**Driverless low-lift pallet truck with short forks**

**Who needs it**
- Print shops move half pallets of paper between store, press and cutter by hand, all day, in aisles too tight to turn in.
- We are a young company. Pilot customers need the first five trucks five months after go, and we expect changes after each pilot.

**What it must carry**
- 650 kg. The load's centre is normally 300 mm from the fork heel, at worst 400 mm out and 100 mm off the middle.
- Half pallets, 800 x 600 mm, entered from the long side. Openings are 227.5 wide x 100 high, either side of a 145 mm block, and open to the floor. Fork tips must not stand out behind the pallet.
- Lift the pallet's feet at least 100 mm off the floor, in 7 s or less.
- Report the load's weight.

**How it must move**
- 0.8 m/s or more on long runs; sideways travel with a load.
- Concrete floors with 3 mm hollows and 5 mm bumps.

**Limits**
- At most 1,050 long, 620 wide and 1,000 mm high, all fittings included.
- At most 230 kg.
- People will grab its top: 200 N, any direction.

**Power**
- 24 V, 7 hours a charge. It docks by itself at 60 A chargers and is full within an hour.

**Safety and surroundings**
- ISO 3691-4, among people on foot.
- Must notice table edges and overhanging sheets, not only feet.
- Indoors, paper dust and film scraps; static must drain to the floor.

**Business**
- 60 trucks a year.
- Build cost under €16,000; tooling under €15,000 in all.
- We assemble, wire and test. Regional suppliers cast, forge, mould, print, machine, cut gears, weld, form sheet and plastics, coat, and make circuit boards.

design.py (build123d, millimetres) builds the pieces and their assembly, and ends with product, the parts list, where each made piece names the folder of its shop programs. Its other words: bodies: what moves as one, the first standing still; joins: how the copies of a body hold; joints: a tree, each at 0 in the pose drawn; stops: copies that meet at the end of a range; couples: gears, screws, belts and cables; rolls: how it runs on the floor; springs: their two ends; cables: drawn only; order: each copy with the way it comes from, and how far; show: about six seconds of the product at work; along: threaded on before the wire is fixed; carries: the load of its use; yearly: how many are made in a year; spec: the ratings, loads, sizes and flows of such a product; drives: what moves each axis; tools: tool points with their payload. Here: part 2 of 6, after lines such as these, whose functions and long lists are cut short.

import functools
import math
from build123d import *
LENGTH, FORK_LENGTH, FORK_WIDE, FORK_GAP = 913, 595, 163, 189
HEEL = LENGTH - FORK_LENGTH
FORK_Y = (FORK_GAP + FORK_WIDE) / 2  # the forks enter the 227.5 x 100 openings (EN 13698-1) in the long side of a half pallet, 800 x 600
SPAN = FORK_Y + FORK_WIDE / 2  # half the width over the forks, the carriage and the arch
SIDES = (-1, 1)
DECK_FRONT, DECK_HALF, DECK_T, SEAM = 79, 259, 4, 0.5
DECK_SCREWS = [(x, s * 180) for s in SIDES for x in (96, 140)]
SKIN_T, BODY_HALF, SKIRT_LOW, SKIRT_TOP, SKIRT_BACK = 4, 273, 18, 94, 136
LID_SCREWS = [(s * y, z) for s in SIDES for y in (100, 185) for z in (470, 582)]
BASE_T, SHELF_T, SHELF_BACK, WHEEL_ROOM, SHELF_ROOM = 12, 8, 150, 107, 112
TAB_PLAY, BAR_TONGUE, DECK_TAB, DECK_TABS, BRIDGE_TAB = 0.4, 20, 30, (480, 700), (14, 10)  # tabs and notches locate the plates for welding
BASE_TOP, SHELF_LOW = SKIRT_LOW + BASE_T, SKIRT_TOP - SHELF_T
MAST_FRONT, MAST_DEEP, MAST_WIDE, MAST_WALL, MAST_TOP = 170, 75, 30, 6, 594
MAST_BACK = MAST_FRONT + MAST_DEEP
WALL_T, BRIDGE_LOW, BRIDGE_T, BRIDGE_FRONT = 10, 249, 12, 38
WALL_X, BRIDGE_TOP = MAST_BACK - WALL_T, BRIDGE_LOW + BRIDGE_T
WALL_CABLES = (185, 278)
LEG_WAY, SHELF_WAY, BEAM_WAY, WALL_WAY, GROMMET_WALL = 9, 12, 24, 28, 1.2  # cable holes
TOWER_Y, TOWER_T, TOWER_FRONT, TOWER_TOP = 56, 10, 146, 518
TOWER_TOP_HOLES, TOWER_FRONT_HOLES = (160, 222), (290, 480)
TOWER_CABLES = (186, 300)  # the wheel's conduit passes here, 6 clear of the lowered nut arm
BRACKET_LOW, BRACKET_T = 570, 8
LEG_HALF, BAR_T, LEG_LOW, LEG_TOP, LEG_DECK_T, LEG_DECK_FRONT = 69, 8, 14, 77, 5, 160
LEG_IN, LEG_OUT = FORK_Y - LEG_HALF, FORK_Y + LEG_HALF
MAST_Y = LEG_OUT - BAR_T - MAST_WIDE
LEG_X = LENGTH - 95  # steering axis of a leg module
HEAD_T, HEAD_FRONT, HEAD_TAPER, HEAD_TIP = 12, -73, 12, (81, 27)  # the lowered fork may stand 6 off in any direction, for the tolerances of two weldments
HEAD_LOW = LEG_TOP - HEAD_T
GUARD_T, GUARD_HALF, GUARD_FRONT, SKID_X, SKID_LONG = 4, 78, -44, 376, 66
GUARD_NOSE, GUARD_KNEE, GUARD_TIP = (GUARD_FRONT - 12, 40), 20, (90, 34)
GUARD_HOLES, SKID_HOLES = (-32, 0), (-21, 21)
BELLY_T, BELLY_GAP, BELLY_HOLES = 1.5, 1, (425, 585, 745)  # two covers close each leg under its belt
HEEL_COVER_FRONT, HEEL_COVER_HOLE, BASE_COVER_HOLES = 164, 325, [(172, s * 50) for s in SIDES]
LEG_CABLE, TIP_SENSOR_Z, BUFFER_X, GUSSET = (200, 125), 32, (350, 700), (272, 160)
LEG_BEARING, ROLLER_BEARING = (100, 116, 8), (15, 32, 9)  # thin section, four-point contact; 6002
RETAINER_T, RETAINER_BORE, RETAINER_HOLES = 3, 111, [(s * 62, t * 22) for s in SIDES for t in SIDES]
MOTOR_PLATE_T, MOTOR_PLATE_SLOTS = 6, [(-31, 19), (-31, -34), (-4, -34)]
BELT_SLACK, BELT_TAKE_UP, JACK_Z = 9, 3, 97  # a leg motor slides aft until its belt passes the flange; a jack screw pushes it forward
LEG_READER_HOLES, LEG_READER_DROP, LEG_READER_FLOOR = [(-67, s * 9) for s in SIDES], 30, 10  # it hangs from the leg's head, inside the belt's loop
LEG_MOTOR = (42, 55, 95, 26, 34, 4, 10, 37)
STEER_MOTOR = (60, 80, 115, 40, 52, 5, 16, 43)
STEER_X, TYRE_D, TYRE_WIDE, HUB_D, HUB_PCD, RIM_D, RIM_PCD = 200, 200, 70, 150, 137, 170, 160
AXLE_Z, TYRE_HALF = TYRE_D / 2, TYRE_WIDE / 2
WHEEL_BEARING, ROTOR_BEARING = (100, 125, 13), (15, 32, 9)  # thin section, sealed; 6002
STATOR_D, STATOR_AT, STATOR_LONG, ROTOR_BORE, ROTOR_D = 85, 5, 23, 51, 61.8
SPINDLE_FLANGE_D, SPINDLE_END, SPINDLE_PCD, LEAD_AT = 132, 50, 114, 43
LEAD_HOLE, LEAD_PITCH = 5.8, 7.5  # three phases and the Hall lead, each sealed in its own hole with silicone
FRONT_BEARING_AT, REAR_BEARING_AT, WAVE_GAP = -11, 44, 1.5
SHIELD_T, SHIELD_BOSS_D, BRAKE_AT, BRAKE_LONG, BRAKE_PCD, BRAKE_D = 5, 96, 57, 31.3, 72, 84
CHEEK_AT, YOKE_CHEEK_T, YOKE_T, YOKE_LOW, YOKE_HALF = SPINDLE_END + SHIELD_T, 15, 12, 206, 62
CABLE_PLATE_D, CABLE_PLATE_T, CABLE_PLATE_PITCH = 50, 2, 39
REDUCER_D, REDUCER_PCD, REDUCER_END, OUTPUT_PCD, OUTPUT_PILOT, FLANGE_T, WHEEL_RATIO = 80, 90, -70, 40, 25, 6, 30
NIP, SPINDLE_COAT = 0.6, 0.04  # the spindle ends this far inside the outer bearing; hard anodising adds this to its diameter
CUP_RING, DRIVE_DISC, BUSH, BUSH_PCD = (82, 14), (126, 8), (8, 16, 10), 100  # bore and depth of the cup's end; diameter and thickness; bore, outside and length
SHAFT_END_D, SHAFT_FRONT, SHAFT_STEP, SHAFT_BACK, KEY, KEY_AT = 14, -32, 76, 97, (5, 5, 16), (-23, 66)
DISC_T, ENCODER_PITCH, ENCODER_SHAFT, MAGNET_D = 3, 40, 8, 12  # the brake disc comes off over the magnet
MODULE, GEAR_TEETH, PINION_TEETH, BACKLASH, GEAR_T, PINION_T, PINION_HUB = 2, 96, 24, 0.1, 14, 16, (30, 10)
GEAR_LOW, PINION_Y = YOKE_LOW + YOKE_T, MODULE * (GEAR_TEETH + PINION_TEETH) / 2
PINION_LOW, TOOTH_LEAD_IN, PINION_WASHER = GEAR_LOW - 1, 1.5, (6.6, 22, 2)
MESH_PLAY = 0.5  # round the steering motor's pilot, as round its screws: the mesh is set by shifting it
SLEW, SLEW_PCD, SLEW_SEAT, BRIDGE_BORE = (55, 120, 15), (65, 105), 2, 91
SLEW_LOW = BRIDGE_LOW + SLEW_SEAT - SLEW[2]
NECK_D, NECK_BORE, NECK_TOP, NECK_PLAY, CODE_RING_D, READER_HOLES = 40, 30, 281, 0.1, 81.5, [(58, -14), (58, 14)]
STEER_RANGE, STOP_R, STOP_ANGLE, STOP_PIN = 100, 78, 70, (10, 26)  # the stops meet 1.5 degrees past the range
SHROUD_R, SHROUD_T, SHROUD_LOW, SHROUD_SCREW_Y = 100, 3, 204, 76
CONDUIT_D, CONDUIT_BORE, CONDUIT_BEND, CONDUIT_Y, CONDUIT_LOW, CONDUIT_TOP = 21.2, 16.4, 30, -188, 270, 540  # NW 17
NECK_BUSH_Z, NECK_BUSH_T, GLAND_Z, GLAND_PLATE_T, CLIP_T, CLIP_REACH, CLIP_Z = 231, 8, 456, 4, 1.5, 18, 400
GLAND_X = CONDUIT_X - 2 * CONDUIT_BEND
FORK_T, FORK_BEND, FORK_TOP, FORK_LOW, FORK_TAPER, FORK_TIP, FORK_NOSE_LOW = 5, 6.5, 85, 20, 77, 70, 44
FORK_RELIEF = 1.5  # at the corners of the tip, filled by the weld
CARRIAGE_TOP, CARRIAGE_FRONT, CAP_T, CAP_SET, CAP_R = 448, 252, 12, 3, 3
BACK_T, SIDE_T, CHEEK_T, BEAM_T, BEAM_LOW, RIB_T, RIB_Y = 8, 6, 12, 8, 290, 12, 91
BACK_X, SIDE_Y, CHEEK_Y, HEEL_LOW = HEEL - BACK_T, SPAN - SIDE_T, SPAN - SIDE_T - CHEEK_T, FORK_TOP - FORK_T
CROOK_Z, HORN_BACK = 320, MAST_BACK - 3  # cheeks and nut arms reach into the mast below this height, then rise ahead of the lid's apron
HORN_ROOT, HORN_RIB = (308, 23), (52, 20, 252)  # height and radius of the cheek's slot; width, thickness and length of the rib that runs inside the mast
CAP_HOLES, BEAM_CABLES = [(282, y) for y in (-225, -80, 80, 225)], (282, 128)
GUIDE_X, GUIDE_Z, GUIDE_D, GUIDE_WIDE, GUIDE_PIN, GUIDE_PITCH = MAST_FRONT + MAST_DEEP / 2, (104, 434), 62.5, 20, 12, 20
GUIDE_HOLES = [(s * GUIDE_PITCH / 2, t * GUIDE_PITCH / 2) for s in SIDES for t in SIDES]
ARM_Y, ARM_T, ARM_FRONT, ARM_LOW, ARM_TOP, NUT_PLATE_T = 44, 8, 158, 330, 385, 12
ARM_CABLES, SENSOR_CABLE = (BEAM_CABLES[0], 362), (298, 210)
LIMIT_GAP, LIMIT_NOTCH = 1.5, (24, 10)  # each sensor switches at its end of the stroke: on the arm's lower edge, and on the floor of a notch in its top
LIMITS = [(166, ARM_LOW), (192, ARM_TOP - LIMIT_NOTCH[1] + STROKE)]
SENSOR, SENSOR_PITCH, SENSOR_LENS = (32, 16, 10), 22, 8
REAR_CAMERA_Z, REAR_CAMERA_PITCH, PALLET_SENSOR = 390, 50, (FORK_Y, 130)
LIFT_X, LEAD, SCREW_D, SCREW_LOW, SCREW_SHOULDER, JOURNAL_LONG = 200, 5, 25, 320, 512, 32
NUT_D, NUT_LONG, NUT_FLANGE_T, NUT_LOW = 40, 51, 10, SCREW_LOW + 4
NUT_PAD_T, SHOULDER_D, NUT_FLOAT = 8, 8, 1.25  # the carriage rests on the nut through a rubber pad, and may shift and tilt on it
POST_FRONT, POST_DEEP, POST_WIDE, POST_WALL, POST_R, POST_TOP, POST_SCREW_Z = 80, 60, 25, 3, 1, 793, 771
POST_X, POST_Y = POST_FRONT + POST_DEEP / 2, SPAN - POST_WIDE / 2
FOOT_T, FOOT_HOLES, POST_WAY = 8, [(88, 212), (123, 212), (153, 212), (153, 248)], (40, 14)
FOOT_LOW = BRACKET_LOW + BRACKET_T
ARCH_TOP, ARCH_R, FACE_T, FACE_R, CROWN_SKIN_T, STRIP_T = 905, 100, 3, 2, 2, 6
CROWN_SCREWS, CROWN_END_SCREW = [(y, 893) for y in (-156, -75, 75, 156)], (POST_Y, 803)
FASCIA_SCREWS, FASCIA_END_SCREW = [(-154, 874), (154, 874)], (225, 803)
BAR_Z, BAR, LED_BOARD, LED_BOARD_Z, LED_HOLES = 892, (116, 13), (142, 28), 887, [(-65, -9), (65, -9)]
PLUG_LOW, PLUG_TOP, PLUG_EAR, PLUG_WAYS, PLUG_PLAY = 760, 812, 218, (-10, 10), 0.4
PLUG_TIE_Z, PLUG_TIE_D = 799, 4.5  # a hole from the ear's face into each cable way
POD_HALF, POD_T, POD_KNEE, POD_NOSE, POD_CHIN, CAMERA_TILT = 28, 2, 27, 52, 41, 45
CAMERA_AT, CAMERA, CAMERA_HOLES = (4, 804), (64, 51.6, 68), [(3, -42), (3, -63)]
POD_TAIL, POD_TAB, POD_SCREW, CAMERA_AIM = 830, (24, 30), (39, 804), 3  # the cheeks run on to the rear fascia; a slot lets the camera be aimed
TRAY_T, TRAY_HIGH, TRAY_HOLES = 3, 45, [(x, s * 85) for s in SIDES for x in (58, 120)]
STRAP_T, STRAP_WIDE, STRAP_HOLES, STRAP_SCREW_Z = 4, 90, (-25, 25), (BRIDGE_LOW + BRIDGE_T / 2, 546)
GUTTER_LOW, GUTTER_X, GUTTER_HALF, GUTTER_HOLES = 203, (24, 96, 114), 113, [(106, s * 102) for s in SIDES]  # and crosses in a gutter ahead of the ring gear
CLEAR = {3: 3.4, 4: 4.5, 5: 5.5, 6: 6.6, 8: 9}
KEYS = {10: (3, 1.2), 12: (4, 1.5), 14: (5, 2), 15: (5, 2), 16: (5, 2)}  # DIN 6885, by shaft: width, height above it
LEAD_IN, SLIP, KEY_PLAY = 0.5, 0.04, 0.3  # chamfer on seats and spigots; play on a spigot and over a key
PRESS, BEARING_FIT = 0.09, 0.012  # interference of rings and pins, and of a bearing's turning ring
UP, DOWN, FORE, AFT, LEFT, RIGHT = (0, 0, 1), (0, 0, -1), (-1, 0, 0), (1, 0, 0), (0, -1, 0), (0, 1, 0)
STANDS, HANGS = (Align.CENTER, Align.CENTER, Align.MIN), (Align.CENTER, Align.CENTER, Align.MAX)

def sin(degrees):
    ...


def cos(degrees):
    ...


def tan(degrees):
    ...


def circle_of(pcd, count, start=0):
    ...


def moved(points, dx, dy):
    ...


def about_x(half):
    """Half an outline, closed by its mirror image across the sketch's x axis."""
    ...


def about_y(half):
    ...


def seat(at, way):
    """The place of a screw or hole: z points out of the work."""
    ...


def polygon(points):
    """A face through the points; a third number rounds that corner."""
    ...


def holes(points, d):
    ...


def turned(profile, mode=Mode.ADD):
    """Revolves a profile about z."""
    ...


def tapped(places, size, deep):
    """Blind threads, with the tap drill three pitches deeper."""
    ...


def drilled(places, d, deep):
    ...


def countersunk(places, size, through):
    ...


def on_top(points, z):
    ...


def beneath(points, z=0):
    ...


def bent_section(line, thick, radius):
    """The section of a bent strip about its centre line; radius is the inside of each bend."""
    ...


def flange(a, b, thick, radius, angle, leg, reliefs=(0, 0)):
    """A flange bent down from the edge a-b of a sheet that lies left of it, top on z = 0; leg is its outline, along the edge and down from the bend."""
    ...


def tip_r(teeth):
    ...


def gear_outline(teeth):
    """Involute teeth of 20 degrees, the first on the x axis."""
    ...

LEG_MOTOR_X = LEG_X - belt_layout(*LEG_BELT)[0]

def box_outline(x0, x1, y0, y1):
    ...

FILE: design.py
def make_leg_deck():
    inner, outer, end = LEG_IN + BAR_T, LEG_OUT - BAR_T, LEG_X + HEAD_FRONT
    with BuildPart() as deck:
        with BuildSketch():
            add(polygon([(LEG_DECK_FRONT, inner), (end, inner), (end, outer), (MAST_BACK, outer), (MAST_BACK, MAST_Y), (LEG_DECK_FRONT, MAST_Y)]))
            with Locations(*[(x, FORK_Y) for x in DECK_TABS]):
                Rectangle(DECK_TAB, 2 * LEG_HALF)
            with Locations((LEG_MOTOR_X + (BELT_SLACK - BELT_TAKE_UP) / 2, FORK_Y)):
                SlotCenterToCenter(BELT_SLACK + BELT_TAKE_UP, LEG_MOTOR[0], mode=Mode.SUBTRACT)
            holes(moved(MOTOR_PLATE_SLOTS, LEG_MOTOR_X, FORK_Y), 5)
            holes([LEG_CABLE], SHELF_WAY)
        extrude(amount=LEG_DECK_T)
    return deck.part


def make_leg_head():
    seat_r, deep = LEG_BEARING[1] / 2, LEG_BEARING[2]
    with BuildPart() as head:
        with BuildSketch():
            add(polygon(about_x([(HEAD_FRONT, LEG_HALF), (HEAD_TAPER, LEG_HALF), (*HEAD_TIP, 8)])))
            holes([(0, 0)], RETAINER_BORE)
            holes(RETAINER_HOLES + LEG_READER_HOLES, 4)
        extrude(amount=HEAD_T)
        turned([(0, 0), (seat_r + LEAD_IN, 0), (seat_r, LEAD_IN), (seat_r, deep), (0, deep)], Mode.SUBTRACT)
    return head.part


SENSOR_HOLES = circle_of(SENSOR_PITCH, 2)


def sensor_holes(face, through):
    """For the lens and the screws of a flat sensor behind that face."""
    drilled([face], SENSOR_LENS + 1, through)
    countersunk([face * spot for spot in on_top(SENSOR_HOLES, 0)], 3, through)


def facing_aft(x, y, z):
    return Location(Plane((x, y, z), x_dir=RIGHT, z_dir=AFT))


def make_leg_nose():
    slope = math.degrees(math.atan2(LEG_HALF - HEAD_TIP[1], HEAD_TIP[0] - HEAD_TAPER))
    start, tip = HEAD_TAPER + SKIN_T / 2 * sin(slope), HEAD_TIP[0] - SKIN_T / 2
    line = [(x, LEG_HALF - SKIN_T / 2 / cos(slope) - (x - HEAD_TAPER) * tan(slope)) for x in (start, tip)]
    with BuildPart() as nose:
        with BuildSketch():
            add(bent_section(about_x(line), SKIN_T, SKIN_T))
        extrude(amount=HEAD_LOW - LEG_LOW)
        sensor_holes(facing_aft(HEAD_TIP[0], 0, TIP_SENSOR_Z - LEG_LOW), SKIN_T)
    return nose.part


def bar_holes(along):
    return [(x, s * (LEG_HALF - BAR_T / 2)) for s in SIDES for x in along]


def make_wheel_guard():
    with BuildPart() as guard:
        with BuildSketch():
            add(polygon(about_x([(*GUARD_NOSE, 5), (GUARD_FRONT, GUARD_HALF, 5), (GUARD_KNEE, GUARD_HALF, 8), (*GUARD_TIP, 8)])))
            holes([(0, 0)], 90)
        extrude(amount=GUARD_T)
        countersunk(beneath(bar_holes(GUARD_HOLES)), 4, GUARD_T)
    return guard.part


def make_skid_pad():
    with BuildPart() as pad:
        with BuildSketch():
            RectangleRounded(SKID_LONG, 2 * GUARD_HALF, 5)
        extrude(amount=GUARD_T)
        countersunk(beneath(bar_holes(SKID_HOLES)), 4, GUARD_T)
    return pad.part


def make_belt_cover():
    """From the skid pad to the wheel guard."""
    front, back = SKID_X + SKID_LONG / 2 + BELLY_GAP, LEG_X + GUARD_NOSE[0] - BELLY_GAP
    with BuildPart() as cover:
        with BuildSketch():
            add(polygon(about_x([(front, LEG_HALF, 3), (back + 9, LEG_HALF, 3), (back, GUARD_NOSE[1], 5)])))
            holes(bar_holes(BELLY_HOLES), CLEAR[4])
        extrude(amount=BELLY_T)
    return cover.part


HEEL_COVER_SCREWS = beneath(BASE_COVER_HOLES, SKIRT_LOW - BELLY_T) + beneath(bar_holes([HEEL_COVER_HOLE]), LEG_LOW - BELLY_T)


def make_heel_cover():
    """From the base plate, whose notch it closes, down to the leg and on to the skid pad."""
    high, low, knee = SKIRT_LOW - BELLY_T / 2, LEG_LOW - BELLY_T / 2, MAST_BACK - 3
    with BuildPart() as cover:
        with BuildSketch(Plane.XZ):
            add(bent_section([(HEEL_COVER_FRONT, high), (knee - BAR_TONGUE, high), (knee, low), (SKID_X - SKID_LONG / 2 - BELLY_GAP, low)], BELLY_T, BELLY_T))
        extrude(amount=LEG_HALF, both=True)
        drilled(HEEL_COVER_SCREWS, CLEAR[4], BELLY_T)
    return cover.part


def make_mast_channel():
    half = MAST_DEEP / 2
    with BuildPart() as channel:
        with BuildSketch():
            add(polygon(about_y([(half, 0), (half, MAST_WIDE), (half - MAST_WALL, MAST_WIDE), (half - MAST_WALL, MAST_WALL)])))
        extrude(amount=MAST_TOP - BASE_TOP)
    return channel.part


def make_rear_wall():
    tunnel = LEG_IN + BAR_T
    with BuildPart() as wall:
        with BuildSketch():
            add(polygon([(tunnel, LEG_TOP), (MAST_Y, LEG_TOP), (MAST_Y, MAST_TOP), (TOWER_Y, MAST_TOP), (TOWER_Y, BRIDGE_TOP), (tunnel, BRIDGE_TOP)]))
            holes([p for p in LID_SCREWS if p[0] > 0], 4)
            holes([WALL_CABLES], WALL_WAY)
            holes([(FORK_Y, JACK_Z), (-CONDUIT_Y - CLIP_REACH, CLIP_Z)], 5)
        extrude(amount=WALL_T)
    return wall.part


def gearbox_holes(motor):
    return circle_of(motor[4], 4, 45)


STEER_STOPS = [(STOP_R * cos(STOP_ANGLE), s * STOP_R * sin(STOP_ANGLE)) for s in SIDES]


def make_bridge():
    """About the steering axis, its underside on z = 0."""
    half, front, back, wing = LEG_IN + BAR_T, BRIDGE_FRONT - STEER_X, MAST_BACK - STEER_X, PINION_Y + 33
    seat_r = (SLEW[1] + SLIP) / 2
    with BuildPart() as bridge:
        with BuildSketch():
            add(polygon([(front, -half), (back, -half), (back, half), (34, half), (34, wing, 8), (-32, wing, 8), (-32, half), (front, half)]))
            Circle(70)
            holes([(0, 0)], BRIDGE_BORE)
            holes([(0, PINION_Y)], STEER_MOTOR[3] + MESH_PLAY)
            holes(moved(gearbox_holes(STEER_MOTOR), 0, PINION_Y), CLEAR[5])
            holes(moved(TRAY_HOLES, -STEER_X, 0), 4)
            holes(STEER_STOPS, STOP_PIN[0])  # H7
            holes(READER_HOLES, 3)
            holes(moved(GUTTER_HOLES, -STEER_X, 0), 4)
            for x, near, far in ((SHELF_BACK, LEG_IN, half), (TOWER_FRONT, TOWER_Y, TOWER_Y + TOWER_T + TAB_PLAY)):
                add([box_outline(x - STEER_X, x - STEER_X + BRIDGE_TAB[0] + TAB_PLAY, s * near, s * far) for s in SIDES], mode=Mode.SUBTRACT)
            with Locations((front + 52, 0)):
                RectangleRounded(56, 120, 15, mode=Mode.SUBTRACT)
        extrude(amount=BRIDGE_T)
        turned([(0, 0), (seat_r + LEAD_IN, 0), (seat_r, LEAD_IN), (seat_r, SLEW_SEAT), (0, SLEW_SEAT)], Mode.SUBTRACT)
        countersunk(on_top(circle_of(SLEW_PCD[1], 8, 22.5), BRIDGE_T), 5, BRIDGE_T)
        tapped([seat((front, y, BRIDGE_T / 2), FORE) for y in STRAP_HOLES], 6, 12)
        tapped([seat((back, s * SHROUD_SCREW_Y, BRIDGE_T / 2), AFT) for s in SIDES], 4, 8)
    return bridge.part


def make_lift_tower():
    front, back, arch = STEER_X - 28, STEER_X + 24, BRIDGE_TOP + 15  # the arch keeps the weld off the slewing ring's screws
    tab, foot = TOWER_FRONT + BRIDGE_TAB[0], BRIDGE_TOP - BRIDGE_TAB[1]
    with BuildPart() as tower:
        with BuildSketch():
            add(polygon([(TOWER_FRONT, foot), (tab, foot), (tab, BRIDGE_TOP), (front, BRIDGE_TOP), (front, arch, 12), (back, arch, 12), (back, BRIDGE_TOP),
                         (WALL_X, BRIDGE_TOP), (WALL_X, TOWER_TOP), (TOWER_FRONT, TOWER_TOP)]))
            holes(LIMITS, 12)  # M12 x 1
            holes([TOWER_CABLES], BEAM_WAY)
        extrude(amount=TOWER_T)
        tapped([seat((x, TOWER_TOP, TOWER_T / 2), RIGHT) for x in TOWER_TOP_HOLES], 6, 15)
        tapped([seat((TOWER_FRONT, z, TOWER_T / 2), FORE) for z in TOWER_FRONT_HOLES], 5, 13)
    return tower.part


def make_gland_plate():
    """Stands off the left mast channel, behind the electronics plate."""
    front, back, inner = TOWER_FRONT + 1, MAST_FRONT + 25, CONDUIT_Y + 19
    with BuildPart() as plate:
        with BuildSketch():
            add(polygon([(front, inner, 8), (MAST_FRONT, inner, 15), (back, CONDUIT_Y), (back, -MAST_Y), (front, -MAST_Y, 8)]))
            holes([(GLAND_X, CONDUIT_Y)], BEAM_WAY)
        extrude(amount=GLAND_PLATE_T)
    return plate.part


def post_way():
    with Locations((POST_X, POST_Y)):
        SlotOverall(*POST_WAY, mode=Mode.SUBTRACT)


def make_arch_bracket():
    inner, outer, front = 168, BODY_HALF - SKIN_T, POST_FRONT - 6
    with BuildPart() as bracket:
        with BuildSketch():
            add(polygon([(front, inner, 8), (MAST_FRONT, inner, 8), (MAST_FRONT, outer), (SKIRT_BACK, outer), (SKIRT_BACK - 10, outer - 5), (front, outer - 5, 8)]))
            holes(FOOT_HOLES, 8)
            holes([p for p in DECK_SCREWS if p[1] > 0], 4)
            post_way()
        extrude(amount=BRACKET_T)
    return bracket.part


# ---------------------------------------------------------------- fork carriage

def make_fork_shell():
    """Of duplex sheet, proof stress 450 MPa; from the heel, its top on z = 0. The five flanges are welded at their corners; the beads are left off"""
    reach = FORK_T + FORK_BEND
    slope = math.degrees(math.atan2((FORK_WIDE - FORK_TIP) / 2, FORK_TAPER))
    knee, tip = tan(slope / 2), tan(45 - slope / 2)
    top = [(0, FORK_WIDE / 2 - reach), (FORK_LENGTH - FORK_TAPER - reach * knee, FORK_WIDE / 2 - reach), (FORK_LENGTH - reach, FORK_TIP / 2 - reach * tip)]
    deep, short = FORK_TOP - FORK_LOW - reach, FORK_TOP - FORK_NOSE_LOW - reach
    side, taper, nose = top[1][0], math.dist(top[1], top[2]), 2 * top[2][1]
    knee, tip = FORK_BEND * knee - 0.3, FORK_BEND * tip - 0.3  # the legs run on to meet their neighbours
    side_leg = [(0, 0), (side + knee, 0), (side + knee, deep), (0, deep)]
    taper_leg = [(-knee, 0), (taper + tip, 0), (taper + tip, short), (taper - 25, short), (taper - 45, deep), (-knee, deep)]
    with BuildPart() as shell:
        with BuildSketch():
            add(polygon(about_x(top)))
        extrude(amount=-FORK_T)
        for a, b, leg, relief in ((top[0], top[1], side_leg, 0), (top[1], top[2], taper_leg, FORK_RELIEF)):
            wing = flange((a[0], -a[1]), (b[0], -b[1]), FORK_T, FORK_BEND, 90, leg, (relief, FORK_RELIEF))
            add([wing, wing.mirror(Plane.XZ)])
        add(flange((top[2][0], -top[2][1]), top[2], FORK_T, FORK_BEND, 90, [(-tip, 0), (nose + tip, 0), (nose + tip, short), (-tip, short)], (FORK_RELIEF, FORK_RELIEF)))
    return shell.part


def make_carriage_back():
    tongue, over_leg = RIB_Y + RIB_T, HEEL_LOW - 2
    with BuildPart() as back:
        with BuildSketch():
            add(polygon(about_y([(tongue, FORK_LOW), (tongue, over_leg, 3), (SIDE_Y, over_leg), (SIDE_Y, CARRIAGE_TOP)])))
            holes([(0, REAR_CAMERA_Z)], 22)
        extrude(amount=BACK_T)
        countersunk(on_top([(s * REAR_CAMERA_PITCH / 2, REAR_CAMERA_Z) for s in SIDES], BACK_T), 4, BACK_T)
        sensor_holes(Pos(*PALLET_SENSOR, BACK_T), BACK_T)
    return back.part


def make_carriage_side():
    with BuildPart() as side:
        with BuildSketch():
            add(polygon([(CARRIAGE_FRONT, FORK_LOW), (HEEL, FORK_LOW), (HEEL, CARRIAGE_TOP, 2), (CARRIAGE_FRONT, CARRIAGE_TOP)]))
        extrude(amount=SIDE_T)
    return side.part


def crook(root, low, r):
    """The slot in which the lid's apron hangs, from its back to its front, eased at the bottom with that radius."""
    back, knee = HORN_BACK + 2 * r + 0.5, low + 1.5 * r
    return [(root, knee + back - root, 10), (back, knee, r), (back, low, r), (HORN_BACK, low, r)]


def make_cheek(side):
    """Carries the guide rollers, and is welded all round to the inside of the carriage's side."""
    front, top = MAST_FRONT + 4, GUIDE_Z[1] + 24
    with BuildPart() as cheek:
        with BuildSketch():
            add(polygon([(front, HEEL_LOW, 10), (BACK_X, HEEL_LOW), (BACK_X, CARRIAGE_TOP), (CARRIAGE_FRONT, CARRIAGE_TOP), *crook(CARRIAGE_FRONT, *HORN_ROOT), (HORN_BACK, top, 10), (front, top, 10)]))
            holes([(GUIDE_X, z) for z in GUIDE_Z], GUIDE_PIN + 0.2)
        extrude(amount=CHEEK_T)
        screws = [p for z in GUIDE_Z for p in moved(GUIDE_HOLES, GUIDE_X, z)]
        countersunk(on_top(screws, CHEEK_T) if side < 0 else beneath(screws), 6, CHEEK_T)
    return cheek.part


def make_left_cheek():
    return make_cheek(-1)


def make_right_cheek():
    return make_cheek(1)


def make_horn_rib():
    """Welded to the cheek from roller to roller, it takes the side roller's push when the load stands off the middle."""
    wide, thick, long = HORN_RIB
    with BuildPart() as rib:
        with BuildSketch():
            RectangleRounded(wide, long, 8)
        extrude(amount=thick)
    return rib.part


def make_carriage_beam():
    with BuildPart() as beam:
        with BuildSketch():
            add(polygon(about_x([(CARRIAGE_FRONT, CHEEK_Y), (BACK_X, CHEEK_Y)])))
            holes(CAP_HOLES, 5)
            holes([BEAM_CABLES], BEAM_WAY)
            holes([SENSOR_CABLE], LEG_WAY)
        extrude(amount=BEAM_T)
    return beam.part


def make_heel_rib():
    front = CARRIAGE_FRONT + 10
    with BuildPart() as rib:
        with BuildSketch():
            add(polygon([(front + 25, FORK_LOW), (BACK_X, FORK_LOW), (BACK_X, BEAM_LOW), (front, BEAM_LOW), (front, FORK_TOP - 25, 20)]))
        extrude(amount=RIB_T)
    return rib.part


def make_heel_plate():
    """Takes the pull of the fork's top to the rib and the cheek; its notch clears the leg's gusset."""
    inner, notch = RIB_Y + RIB_T, (GUSSET[0] + 11, LEG_IN + BAR_T + 5)
    with BuildPart() as plate:
        with BuildSketch():
            add(polygon([(notch[0], inner), (BACK_X, inner), (BACK_X, CHEEK_Y), (CARRIAGE_FRONT, CHEEK_Y), (CARRIAGE_FRONT, notch[1], 4), (*notch, 4)]))
        extrude(amount=BEAM_T)
    return plate.part


def make_nut_arm():
    """Slotted over the lower beam; the steering cables pass under its nose."""
    low, high, root, slot = BRIDGE_TOP + 5, CARRIAGE_TOP - BEAM_T, CARRIAGE_FRONT + 2, BEAM_LOW + BEAM_T + TAB_PLAY
    with BuildPart() as arm:
        with BuildSketch():
            add(polygon([(ARM_FRONT, ARM_LOW, 4), (LIFT_X - 10, ARM_LOW, 10), (LIFT_X + 22, low, 10), (BACK_X, low), (BACK_X, BEAM_LOW), (CARRIAGE_FRONT, BEAM_LOW), (CARRIAGE_FRONT, slot), (BACK_X, slot),
                         (BACK_X, high), (root, high), *crook(root, CROOK_Z, 11), (HORN_BACK, ARM_TOP, 4), (ARM_FRONT, ARM_TOP, 4)]))
            holes([ARM_CABLES], BEAM_WAY)
            with Locations((LIMITS[1][0], ARM_TOP)):
                RectangleRounded(LIMIT_NOTCH[0], 2 * LIMIT_NOTCH[1], 4, mode=Mode.SUBTRACT)
        extrude(amount=ARM_T)
    return arm.part


def make_nut_plate():
    with BuildPart() as plate:
        with BuildSketch():
            Rectangle(2 * (LIFT_X - ARM_FRONT), 2 * ARM_Y)
            holes([(0, 0)], NUT_D + 4)
            holes(CELL_HOLES, SHOULDER_D + 2 * NUT_FLOAT)
        extrude(amount=NUT_PLATE_T)
    return plate.part


CAP_SIZE = (HEEL - CAP_SET - CARRIAGE_FRONT, 2 * (SPAN - CAP_SET), 5)
CAP_X = CARRIAGE_FRONT + CAP_SIZE[0] / 2


def make_carriage_cap():
    with BuildPart() as cap:
        with BuildSketch():
            RectangleRounded(*CAP_SIZE)
        extrude(amount=CAP_T)
        fillet(cap.edges().group_by(Axis.Z)[-1], CAP_R)
        countersunk(on_top(moved(CAP_HOLES, -CAP_X, 0), CAP_T), 5, CAP_T)
    return cap.part


# ---------------------------------------------------------------- arch

POST_LOW = FOOT_LOW + FOOT_T
PLUG = (POST_DEEP - 2 * POST_WALL - PLUG_PLAY, POST_WIDE - 2 * POST_WALL - PLUG_PLAY)
CROWN_INSIDE = PLUG[0] + 0.1
CROWN_FRONT = POST_X - CROWN_INSIDE / 2 - FACE_T


def make_post():
    with BuildPart() as post:
        with BuildSketch():
            RectangleRounded(POST_DEEP, POST_WIDE, POST_R)
            Rectangle(POST_DEEP - 2 * POST_WALL, POST_WIDE - 2 * POST_WALL, mode=Mode.SUBTRACT)
        extrude(amount=POST_TOP - POST_LOW)
        drilled([seat((0, -POST_WIDE / 2, POST_SCREW_Z - POST_LOW), LEFT)], CLEAR[5], POST_WALL)
    return post.part


def make_post_foot():
    front, back, inner, outer = POST_FRONT - 5, MAST_FRONT - 5, 198, SPAN + 5
    with BuildPart() as foot:
        with BuildSketch():
            add(polygon([(front, inner, 5), (back, inner, 5), (back, outer, 5), (front, outer, 5)]))
            holes(FOOT_HOLES, CLEAR[8])
            post_way()
        extrude(amount=FOOT_T)
    return foot.part


def make_post_plug():
    """Joins post and crown; about the post's axis, its shoulder on z = 0."""
    inner, outer, low, high = -POST_WIDE / 2 + POST_WALL, -POST_WIDE / 2 + POST_WALL + PLUG[1], PLUG_LOW - POST_TOP, PLUG_TOP - POST_TOP
    with BuildPart() as plug:
        with BuildSketch(Plane.YZ):
            add(polygon([(inner, low), (outer, low), (outer, high), (PLUG_EAR - POST_Y, high), (PLUG_EAR - POST_Y, 0), (inner, 0)]))
        extrude(amount=PLUG[0] / 2, both=True)
        drilled(on_top([(x, 0) for x in PLUG_WAYS], high), 8.5, high - low)
        drilled([seat((x, PLUG_EAR - POST_Y, PLUG_TIE_Z - POST_TOP), LEFT) for x in PLUG_WAYS], PLUG_TIE_D, POST_Y - PLUG_EAR)
        tapped([seat((0, inner, POST_SCREW_Z - POST_TOP), LEFT)], 5, 9)
        for (y, z), size, deep in ((CROWN_END_SCREW, 3, 6.5), (FASCIA_END_SCREW, 4, 9)):
            tapped([seat((s * PLUG[0] / 2, y - POST_Y, z - POST_TOP), (s, 0, 0)) for s in SIDES], size, deep)
    return plug.part


def arch_outline(inset):
    """In y and z, from the top of the posts."""
    return polygon(about_y([(SPAN - inset, POST_TOP), (SPAN - inset, ARCH_TOP - inset, ARCH_R - inset)]))


def make_crown_skin():
    with BuildPart() as skin:
        with BuildSketch():
            add(arch_outline(0))
            add(arch_outline(CROWN_SKIN_T), mode=Mode.SUBTRACT)
        extrude(amount=CROWN_INSIDE)
    return skin.part


def make_crown_face():
    with BuildPart() as face:
        with BuildSketch():
            add(arch_outline(0))
            add(arch_outline(POST_WIDE), mode=Mode.SUBTRACT)
            with Locations((0, BAR_Z)):
                SlotOverall(*BAR, mode=Mode.SUBTRACT)
        extrude(amount=FACE_T)
        fillet([e for e in face.edges().group_by(Axis.Z)[-1] if arch_outline(1).distance_to(e @ 0.5) > FACE_T + 0.1], FACE_R)
        countersunk(on_top(CROWN_SCREWS + about_y([CROWN_END_SCREW]), FACE_T), 3, FACE_T)
    return face.part


def make_crown_strip():
    """Lies behind the face and the fascia and ties them."""
    half, low, high, notch = CROWN_SCREWS[-1][0] + 10, FASCIA_SCREWS[0][1] - 8, ARCH_TOP - 5, BAR[0] / 2 + 3
    with BuildPart() as strip:
        with BuildSketch():
            add(polygon(about_y([(half, low, 3), (half, high, 3), (notch, high), (notch, BAR_Z - 9, 3)])))
            holes(CROWN_SCREWS + moved(LED_HOLES, 0, LED_BOARD_Z), 3)
            holes(FASCIA_SCREWS, 4)
        extrude(amount=STRIP_T)
    return strip.part


def make_light_lens():
    with BuildPart() as lens:
        with BuildSketch():
            SlotOverall(BAR[0] - 0.4, BAR[1] - 0.4)
        extrude(amount=FACE_T)
        with BuildSketch():  # flange, bonded behind the face
            SlotOverall(BAR[0] + 4, BAR[1] + 4)
        extrude(amount=-1.5)
    return lens.part


def make_fascia(front):
    with BuildPart() as fascia:
        with BuildSketch():
            add(arch_outline(POST_WIDE + SEAM))
            holes(FASCIA_SCREWS + about_y([FASCIA_END_SCREW]), CLEAR[4])
            if front:
                add(box_outline(-POD_HALF, POD_HALF, POST_TOP, POD_TOP - 12), mode=Mode.SUBTRACT)
            else:
                holes(about_y([POD_SCREW]), CLEAR[4])
        extrude(amount=FACE_T)
    return fascia.part


def make_front_fascia():
    return make_fascia(True)


def make_rear_fascia():
    return make_fascia(False)


POD_TOP = ARCH_TOP - POST_WIDE - 1
CAMERA_PLACE = Location(Plane((CAMERA_AT[0], 0, CAMERA_AT[1]), x_dir=(cos(CAMERA_TILT), 0, -sin(CAMERA_TILT)), z_dir=(-sin(CAMERA_TILT), 0, -cos(CAMERA_TILT))))
CAMERA_SCREWS = [seat((CAMERA_PLACE * Pos(u, -s * POD_HALF, w)).position, (0, s, 0)) for s in SIDES for u, w in CAMERA_HOLES]


def pod_line(inset):
    """The roof's line in x and z, that far under its top, from the fascia to the lip."""
    lip = (POD_KNEE - POD_NOSE * cos(CAMERA_TILT) + inset * sin(CAMERA_TILT), POD_TOP - POD_NOSE * sin(CAMERA_TILT) - inset * cos(CAMERA_TILT))
    return [(CROWN_FRONT, POD_TOP - inset), (POD_KNEE + inset * tan(CAMERA_TILT / 2), POD_TOP - inset), lip]


def make_pod_roof():
    with BuildPart() as roof:
        with BuildSketch(Plane.XZ):
            add(bent_section(pod_line(POD_T / 2), POD_T, POD_T))
        extrude(amount=POD_HALF, both=True)
    return roof.part


POD_END = POST_X + CROWN_INSIDE / 2 - POD_T


def make_pod_cheek():
    back, knee, lip = pod_line(POD_T)
    pivot, aim = [(place.position.X, place.position.Z) for place in CAMERA_SCREWS[:2]]
    with BuildPart() as cheek:
        with BuildSketch():
            add(polygon([back, (*knee, POD_T), lip, (POD_CHIN, POST_TOP, 2), (POD_END, POST_TOP), (POD_END, POD_TAIL), (CROWN_FRONT, POD_TAIL)]))
            holes([pivot], CLEAR[4])
            with Locations(Location((*aim, 0), (0, 0, -CAMERA_TILT)) * Pos(CAMERA_AIM / 2, 0)):
                SlotCenterToCenter(CAMERA_AIM, CLEAR[4], mode=Mode.SUBTRACT)
        extrude(amount=POD_T)
    return cheek.part


def make_pod_tab():
    inner, low = POD_HALF - POD_T, POST_TOP + 2
    outer, high = inner + POD_TAB[0], low + POD_TAB[1]
    with BuildPart() as tab:
        with BuildSketch():
            add(polygon([(inner, low), (outer, low, 3), (outer, high, 3), (inner, high)]))
            holes([POD_SCREW], CLEAR[4])
        extrude(amount=POD_T)
    return tab.part


# ---------------------------------------------------------------- drive wheel, about its axle, x up

WHEEL_SEAT = TYRE_HALF - WHEEL_BEARING[2]
HUB_BORE = WHEEL_BEARING[1] - 0.024  # N6; takes 0.018 of the bearings' 0.030 to 0.058 of clearance
HUB_HOLES, SPINDLE_HOLES = circle_of(HUB_PCD, 6), circle_of(SPINDLE_PCD, 8, 22.5)

REDUCER_HOLES, OUTPUT_HOLES, BRAKE_HOLES = circle_of(REDUCER_PCD, 8), circle_of(OUTPUT_PCD, 6), circle_of(BRAKE_PCD, 3, 180)
ENCODER_HOLES = circle_of(ENCODER_PITCH, 2)
RIM_HOLES, LEADS = circle_of(RIM_PCD, 6, 30), [(k - 1.5) * LEAD_PITCH for k in range(4)]


def wheel_hub_profile(allowance=0):
    """Only the bearings' turning rings are pressed; the tyre's rim slides on, so nothing closes the seats."""
    bore, land, seat_r = HUB_BORE / 2 - allowance, WHEEL_BEARING[1] / 2 - 3, HUB_D / 2 - SLIP
    return about_x([(land, WHEEL_SEAT), (bore, WHEEL_SEAT), (bore, TYRE_HALF, LEAD_IN + allowance), (seat_r, TYRE_HALF, 1)])


def make_wheel_hub():
    with BuildPart() as hub:
        turned(wheel_hub_profile())
        tapped(beneath(HUB_HOLES, -TYRE_HALF), 6, 16)
    return hub.part


WHEEL_SPACER = about_x([(WHEEL_BEARING[0] / 2 + 0.1, WHEEL_SEAT, LEAD_IN), (WHEEL_BEARING[0] / 2 + 3.5, WHEEL_SEAT)])


def make_wheel_spacer():
    """The reducer's flange clamps both inner rings and this against the spindle's shoulder; with the narrowest rings it still stands 0.2 off the spindle's end."""
    return make_turned(WHEEL_SPACER)


def motor_housing_profile():
    """The inner rings slide on the hard anodised spindle, with 0.05 of play for 40 K of the motor's heat."""
    spindle, stator, seat_r = (WHEEL_BEARING[0] - 0.05 - SPINDLE_COAT) / 2, STATOR_D / 2 + 0.025, ROTOR_BEARING[1] / 2
    web_top, web_low = FRONT_BEARING_AT + ROTOR_BEARING[2], FRONT_BEARING_AT - 3
    return [(REDUCER_D / 2, NIP - TYRE_HALF, LEAD_IN), (spindle, NIP - TYRE_HALF, LEAD_IN), (spindle, TYRE_HALF), (spindle + 3.5, TYRE_HALF), (spindle + 3.5, TYRE_HALF + 1),
            (SPINDLE_FLANGE_D / 2, TYRE_HALF + 1, LEAD_IN), (SPINDLE_FLANGE_D / 2, SPINDLE_END, LEAD_IN), (stator, SPINDLE_END, LEAD_IN), (stator, STATOR_AT),
            (STATOR_D / 2 - 1.5, STATOR_AT), (STATOR_D / 2 - 1.5, web_top), (seat_r, web_top, LEAD_IN), (seat_r, FRONT_BEARING_AT),
            (seat_r - 2, FRONT_BEARING_AT), (seat_r - 2, web_low), (REDUCER_D / 2, web_low)]


def make_motor_housing():
    """The wheel's spindle, with the motor inside."""
    with BuildPart() as housing:
        turned(motor_housing_profile())
        drilled(on_top(SPINDLE_HOLES, SPINDLE_END), 6, SPINDLE_END - TYRE_HALF - 1)
        tapped(beneath(REDUCER_HOLES, NIP - TYRE_HALF), 5, 12)
        drilled([seat((SPINDLE_FLANGE_D / 2, y, LEAD_AT), AFT) for y in LEADS], LEAD_HOLE, 30)
    return housing.part


JOURNAL_D = ROTOR_BEARING[0] + BEARING_FIT / 2  # k5


def rotor_shaft_profile(allowance=0):
    end, journal, rotor = (SHAFT_END_D - SLIP) / 2, JOURNAL_D / 2 + allowance, (ROTOR_BORE - SLIP) / 2
    web, low, high = FRONT_BEARING_AT + ROTOR_BEARING[2], STATOR_AT - 2, STATOR_AT + STATOR_LONG + 2
    rear, tail, shoulder = REAR_BEARING_AT + ROTOR_BEARING[2], (ENCODER_SHAFT - SLIP) / 2, ROTOR_BEARING[0] / 2 + 2
    return [(0, SHAFT_FRONT), (end, SHAFT_FRONT, LEAD_IN), (end, FRONT_BEARING_AT - 3), (journal, FRONT_BEARING_AT - 1), (journal, web), (shoulder, web), (shoulder, low - 2),
            (ROTOR_BORE / 2 + 2, low - 2), (ROTOR_BORE / 2 + 2, low), (rotor, low), (rotor, high, LEAD_IN), (shoulder, high), (shoulder, REAR_BEARING_AT),
            (journal, REAR_BEARING_AT), (journal, rear + 1), (end, rear + 3), (end, SHAFT_STEP, LEAD_IN), (tail, SHAFT_STEP), (tail, SHAFT_BACK, LEAD_IN), (0, SHAFT_BACK)]


KEY_FLOOR, KEYWAY_WIDE = SHAFT_END_D / 2 + KEYS[SHAFT_END_D][1] - KEY[1], KEY[0] - 0.03  # DIN 6885, P9
KEY_PLACES = [Location(Plane((KEY_FLOOR, 0, u), x_dir=UP, z_dir=AFT)) for u in KEY_AT]


def make_rotor_shaft():
    with BuildPart() as shaft:
        turned(rotor_shaft_profile())
        with BuildSketch(*[Plane(place) for place in KEY_PLACES]):
            SlotOverall(KEY[2], KEYWAY_WIDE)
        extrude(amount=KEY[1], mode=Mode.SUBTRACT)
    return shaft.part


def end_shield_profile():
    seat_r, floor, spigot = (ROTOR_BEARING[1] + BEARING_FIT) / 2, REAR_BEARING_AT + ROTOR_BEARING[2] + WAVE_GAP, SPINDLE_END - 3
    return [(seat_r, REAR_BEARING_AT, LEAD_IN), (seat_r + 5, REAR_BEARING_AT), (seat_r + 5, spigot), (STATOR_D / 2, spigot, LEAD_IN), (STATOR_D / 2, SPINDLE_END),
            (SPINDLE_FLANGE_D / 2, SPINDLE_END, LEAD_IN), (SPINDLE_FLANGE_D / 2, CHEEK_AT, LEAD_IN), (SHIELD_BOSS_D / 2, CHEEK_AT), (SHIELD_BOSS_D / 2, BRAKE_AT, LEAD_IN),
            (seat_r - 2, BRAKE_AT), (seat_r - 2, floor), (seat_r, floor)]


def make_end_shield():
    """Its boss is the brake's friction face; the bearing slides in it against a wave washer."""
    with BuildPart() as shield:
        turned(end_shield_profile())
        drilled(on_top(SPINDLE_HOLES, CHEEK_AT), CLEAR[6], SHIELD_T)
        drilled(on_top(BRAKE_HOLES, BRAKE_AT), 4, BRAKE_AT - REAR_BEARING_AT)
    return shield.part


def make_wave_washer():
    """Its middle on z = 0, 0.2 higher than its gap."""
    r, swing = ROTOR_BEARING[1] / 2, WAVE_GAP / 2 + 0.12
    with BuildPart() as washer:
        with BuildSketch(Plane.XZ):
            add(bent_section([(k * (r + 1) / 2, swing * (-1) ** (k + 1)) for k in range(-2, 3)], 0.3, 8))
        extrude(amount=r, both=True)
        Cylinder(r - 0.15, 2 * WAVE_GAP, mode=Mode.INTERSECT)
        Cylinder(r - 2.4, 2 * WAVE_GAP, mode=Mode.SUBTRACT)
    return washer.part


def make_encoder_plate():
    with BuildPart() as plate:
        with BuildSketch():
            add(polygon([(x, y, 6) for x, y in circle_of(BRAKE_PCD + 24, 3, 180)]))
            Circle(ENCODER_PITCH / 2 + 7)
            holes(BRAKE_HOLES, CLEAR[4])
            holes(ENCODER_HOLES, 3)
            holes([(0, 0)], MAGNET_D + 2)
        extrude(amount=DISC_T)
    return plate.part


BUSH_HOLES, CUP_END = circle_of(BUSH_PCD, 6, 30), REDUCER_END + (BUSH[2] - DRIVE_DISC[1]) / 2


def drive_cup_profile():
    inner, outer, bore, step = WHEEL_BEARING[0] / 2 + 6, WHEEL_BEARING[0] / 2 + 11, CUP_RING[0] / 2, CUP_END + CUP_RING[1]
    return [(bore, CUP_END), (outer, CUP_END, 1), (outer, -TYRE_HALF - FLANGE_T), (RIM_D / 2, -TYRE_HALF - FLANGE_T, LEAD_IN), (RIM_D / 2, -TYRE_HALF),
            (inner, -TYRE_HALF, 1), (inner, step), (bore, step, LEAD_IN)]


def make_drive_cup():
    """Takes the torque from the six drive pins in its end to the wheel."""
    with BuildPart() as cup:
        turned(drive_cup_profile())
        drilled(beneath(BUSH_HOLES, CUP_END), 6, CUP_RING[1])
        drilled(on_top(HUB_HOLES, -TYRE_HALF), CLEAR[6], FLANGE_T)
        drilled(on_top(RIM_HOLES, -TYRE_HALF), CLEAR[5], FLANGE_T)
    return cup.part


def drive_disc_profile():
    bore, rim, back = OUTPUT_PILOT / 2, DRIVE_DISC[0] / 2, REDUCER_END - DRIVE_DISC[1]
    return [(bore, back), (rim, back, LEAD_IN), (rim, REDUCER_END, LEAD_IN), (bore, REDUCER_END, LEAD_IN)]


def make_drive_disc():
    """On the reducer's output. It drives the cup through rubber bushes and floats on them 1 each way, so the wheel's own bearings take its load and side force."""
    with BuildPart() as disc:
        turned(drive_disc_profile())
        drilled(on_top(OUTPUT_HOLES, REDUCER_END), CLEAR[6], DRIVE_DISC[1])
        drilled(on_top(BUSH_HOLES, REDUCER_END), BUSH[1], DRIVE_DISC[1])
    return disc.part


def make_tyre():
    with BuildPart() as tyre:
        turned(about_x([(HUB_D / 2, TYRE_HALF, LEAD_IN), (TYRE_D / 2, TYRE_HALF, 4)]))
        drilled(beneath(RIM_HOLES, -TYRE_HALF), 5, 14)
    return tyre.part


def make_stator():
    outer, inner, winding = STATOR_D / 2, ROTOR_D / 2 + 0.6, 5.5
    with BuildPart() as stator:
        half = STATOR_LONG / 2
        turned(about_x([(inner, half), (inner + 1.3, half), (inner + 1.3, half + winding, 1.6), (outer - 2.2, half + winding, 1.6), (outer - 2.2, half), (outer, half)]))
        with PolarLocations(inner, 18):
            Box(2.4, 1.2, STATOR_LONG, mode=Mode.SUBTRACT)
    return stator.part


def make_magnet_rotor():
    with BuildPart() as rotor:
        turned(about_x([(ROTOR_BORE / 2, STATOR_LONG / 2 + 2), (ROTOR_D / 2, STATOR_LONG / 2 + 2)]))
        with PolarLocations(ROTOR_D / 2, 20):
            Box(5.9, 0.5, STATOR_LONG + 4, mode=Mode.SUBTRACT)
    return rotor.part


def keyway(bore, low, high):
    wide, proud = KEYS[bore]
    with Locations((0, 0, low)):
        Cylinder(bore / 2, high - low, align=STANDS, mode=Mode.SUBTRACT)
        Box(bore / 2 + proud + KEY_PLAY, wide, high - low, align=(Align.MIN, Align.CENTER, Align.MIN), mode=Mode.SUBTRACT)


def make_brake_body():
    with BuildPart() as body:
        turned([(12.5, 6), (BRAKE_D / 2 - 0.5, 6), (BRAKE_D / 2 - 0.5, 11), (BRAKE_D / 2, 11), (BRAKE_D / 2, BRAKE_LONG, 1), (26, BRAKE_LONG), (26, BRAKE_LONG - 0.8), (12.5, BRAKE_LONG - 0.8)])
        with Locations(*BRAKE_HOLES):
            Cylinder(4, 6, align=STANDS)
        drilled(on_top(BRAKE_HOLES, BRAKE_LONG), 4.3, BRAKE_LONG)
    return body.part


def make_brake_disc():
    with BuildPart() as disc:
        turned([(0, 0.1), (31, 0.1), (31, 5.9), (12, 5.9), (12, 18), (0, 18)])
        keyway(SHAFT_END_D, 0, 18)
    return disc.part


def make_brake_seal():
    """Grips the magnet, and its foot lies on the end shield round the disc."""
    r = BRAKE_D / 2
    return make_turned([(r, 0), (r + 5, 0), (r + 5, 1.5), (r + 2, 2.5), (r + 2, 17, LEAD_IN), (r, 17)])


def make_encoder_case():
    with BuildPart() as case:
        Cylinder(15, 9, align=STANDS)
        chamfer(case.edges().group_by(Axis.Z)[-1], 1)
        with BuildSketch():
            SlotCenterToCenter(ENCODER_PITCH, 8)
            holes(ENCODER_HOLES, CLEAR[3])
        extrude(amount=2)
        Cylinder(MAGNET_D / 2 + 0.5, 6.5, align=STANDS, mode=Mode.SUBTRACT)
    return case.part


def make_encoder_disc():
    with BuildPart() as disc:
        turned([(ENCODER_SHAFT / 2, 0.5), (MAGNET_D / 2, 0.5), (MAGNET_D / 2, 5.5), (ENCODER_SHAFT / 2, 5.5)])
    return disc.part


REDUCER_FRONT, REDUCER_SPLIT, OUTPUT_D = FRONT_BEARING_AT - 4, -50, 52
OUTPUT_RACE_D, OUTPUT_RACE_AT = OUTPUT_D + 8, REDUCER_SPLIT - 6


def make_reducer_case():
    body, outer, back = REDUCER_D / 2 - 0.02, WHEEL_BEARING[0] / 2 + 3.5, -TYRE_HALF - FLANGE_T
    with BuildPart() as case:
        turned([(12.1, REDUCER_FRONT), (body, REDUCER_FRONT, LEAD_IN), (body, -TYRE_HALF), (outer, -TYRE_HALF), (outer, back, LEAD_IN), (body - 1, back), (body - 1, REDUCER_END + 3, 2),
                (OUTPUT_D / 2 + 0.1, REDUCER_END + 3), (OUTPUT_D / 2 + 0.1, OUTPUT_RACE_AT - 0.1), (OUTPUT_RACE_D / 2 + 0.1, OUTPUT_RACE_AT - 0.1),
                (OUTPUT_RACE_D / 2 + 0.1, REDUCER_SPLIT), (12.1, REDUCER_SPLIT)])
        drilled(on_top(REDUCER_HOLES, -TYRE_HALF), CLEAR[5], FLANGE_T)
    return case.part


def make_reducer_input():
    with BuildPart() as sun:
        turned([(0, REDUCER_SPLIT), (12, REDUCER_SPLIT), (12, REDUCER_FRONT + 0.5), (0, REDUCER_FRONT + 0.5)])
        keyway(SHAFT_END_D, SHAFT_FRONT - 1, REDUCER_FRONT + 0.5)
    return sun.part


def make_reducer_output():
    pilot = (OUTPUT_PILOT - SLIP) / 2
    with BuildPart() as output:
        turned([(0, REDUCER_END - 3), (pilot, REDUCER_END - 3, LEAD_IN), (pilot, REDUCER_END), (OUTPUT_D / 2, REDUCER_END), (OUTPUT_D / 2, OUTPUT_RACE_AT),
                (OUTPUT_RACE_D / 2, OUTPUT_RACE_AT), (OUTPUT_RACE_D / 2, REDUCER_SPLIT - 0.1), (0, REDUCER_SPLIT - 0.1)])
        drilled(beneath(OUTPUT_HOLES, REDUCER_END), 6, 14)
    return output.part


# ---------------------------------------------------------------- steering

INNER_RING_HOLES, OUTER_RING_HOLES = circle_of(SLEW_PCD[0], 8), circle_of(SLEW_PCD[1], 8, 22.5)
YOKE_HOLES, WAY_HOLE = INNER_RING_HOLES[:2] + INNER_RING_HOLES[3:], INNER_RING_HOLES[2]  # one screw stands in the cables' way, and holds the gear alone
YOKE_CABLE, CABLE_PLATE_HOLES = 83, circle_of(CABLE_PLATE_PITCH, 2)


def make_yoke_top():
    outer = CHEEK_AT + YOKE_CHEEK_T
    with BuildPart() as top:
        with BuildSketch():
            add(polygon(about_y([(YOKE_HALF, outer), (YOKE_HALF, 20, 30), (36, -44, 24)])))
            holes(YOKE_HOLES, CLEAR[5])
            holes([(0, 0)], NECK_BORE)
            holes(CABLE_PLATE_HOLES, 4)
            add(polygon(about_y([(NECK_BORE / 2, 0), (NECK_BORE / 2, CHEEK_AT - 1, 3)])), mode=Mode.SUBTRACT)
        extrude(amount=YOKE_T)
    return top.part


def make_yoke_cheek():
    with BuildPart() as cheek:
        with BuildSketch():
            Circle(SPINDLE_FLANGE_D / 2)
            add(polygon(about_x([(0, SPINDLE_FLANGE_D / 2 - 1), (YOKE_LOW - AXLE_Z, YOKE_HALF)])))
            holes([(0, 0)], SHIELD_BOSS_D + 0.3)
            holes(SPINDLE_HOLES, CLEAR[6])
            with Locations((YOKE_CABLE, 0)):
                RectangleRounded(18, 26, 4, mode=Mode.SUBTRACT)
        extrude(amount=YOKE_CHEEK_T)
    return cheek.part


def make_cable_plate():
    """Keeps the wheel's cables off the tyre and floor dirt out of the neck."""
    with BuildPart() as plate:
        with BuildSketch():
            SlotOverall(CABLE_PLATE_D + 2, CABLE_PLATE_D - 2)
            holes(CABLE_PLATE_HOLES, CLEAR[4])
        extrude(amount=CABLE_PLATE_T)
    return plate.part


def make_ring_gear():
    with BuildPart() as gear:
        with BuildSketch():
            add(gear_outline(GEAR_TEETH))
            holes([(0, 0)], NECK_D)
            holes(INNER_RING_HOLES, CLEAR[5])
            holes(circle_of(128, 6, 30), 25)
            holes([(-STOP_R, 0)], 8)
        extrude(amount=GEAR_T)
    return gear.part


SHROUD_SCREWS = [seat((MAST_BACK - STEER_X + SHROUD_T, s * SHROUD_SCREW_Y, BRIDGE_LOW + BRIDGE_T / 2), AFT) for s in SIDES]


def make_gear_guard():
    """Covers the ring gear's teeth where the raised carriage leaves them open; the gear drops out under it."""
    inner, outer, top, back = SLEW[1] / 2 + 4, SHROUD_R + SHROUD_T, BRIDGE_LOW - SEAM, MAST_BACK - STEER_X
    with BuildPart() as guard:
        turned([(SHROUD_R, SHROUD_LOW), (outer, SHROUD_LOW), (outer, top, 2), (inner, top), (inner, top - SHROUD_T), (SHROUD_R, top - SHROUD_T, 2)])
        split(bisect_by=Plane.YZ.offset(back))
        with BuildSketch(Plane.YZ.offset(back)):
            with Locations(*[(s * SHROUD_SCREW_Y, BRIDGE_LOW + BRIDGE_T / 2 - 1.5) for s in SIDES]):
                RectangleRounded(18, BRIDGE_T + 3, 1)
        extrude(amount=SHROUD_T)
        drilled(SHROUD_SCREWS, CLEAR[4], SHROUD_T)
    return guard.part


def steering_neck_profile():
    """Its flange stands on z = 0."""
    spigot, pilot, base = (NECK_D - NECK_PLAY) / 2, (SLEW[0] - 0.02) / 2, GEAR_LOW + GEAR_T
    flange_r, thick, step, top = SLEW_PCD[0] / 2 + 6.5, SLEW_LOW - base, BRIDGE_TOP - base, NECK_TOP - base
    return [(NECK_BORE / 2, 1 - GEAR_T, 2), (spigot, 1 - GEAR_T, LEAD_IN), (spigot, 0), (flange_r, 0), (flange_r, thick), (pilot, thick), (pilot, step, LEAD_IN),
            (spigot, step), (spigot, top, LEAD_IN), (NECK_BORE / 2, top, 2)]


def make_steering_neck():
    with BuildPart() as neck:
        turned(steering_neck_profile())
        drilled(beneath(INNER_RING_HOLES), CLEAR[5], SLEW_LOW - GEAR_LOW - GEAR_T)
    return neck.part


PINION_SCREW_Z, PINION_LONG = PINION_T + PINION_HUB[1] / 2, PINION_T + PINION_HUB[1]


def pinion_profile(allowance=0):
    """The teeth are chamfered where the ring gear comes up to them."""
    bore, tip, hub = STEER_MOTOR[6] / 2 - allowance, tip_r(PINION_TEETH), PINION_HUB[0] / 2
    return [(bore, 0), (tip, 0, TOOTH_LEAD_IN), (tip, PINION_T), (hub, PINION_T), (hub, PINION_LONG), (bore, PINION_LONG, LEAD_IN + allowance)]


def make_pinion():
    with BuildPart() as pinion:
        with BuildSketch():
            add(gear_outline(PINION_TEETH))
        extrude(amount=PINION_T)
        Cylinder(PINION_HUB[0] / 2, PINION_LONG, align=STANDS)
        turned(pinion_profile(), Mode.INTERSECT)
        keyway(STEER_MOTOR[6], 0, PINION_LONG)
        drilled([seat((PINION_HUB[0] / 2, 0, PINION_SCREW_Z), AFT)], 4, PINION_HUB[0] / 2)
    return pinion.part


def make_slewing_ring(inner):
    race = sum(SLEW_PCD) / 4
    with BuildPart() as ring:
        with BuildSketch():
            Circle(race - 0.1 if inner else SLEW[1] / 2)
            Circle(SLEW[0] / 2 if inner else race + 0.1, mode=Mode.SUBTRACT)
            holes(INNER_RING_HOLES if inner else OUTER_RING_HOLES, 5)
        extrude(amount=SLEW[2])
    return ring.part
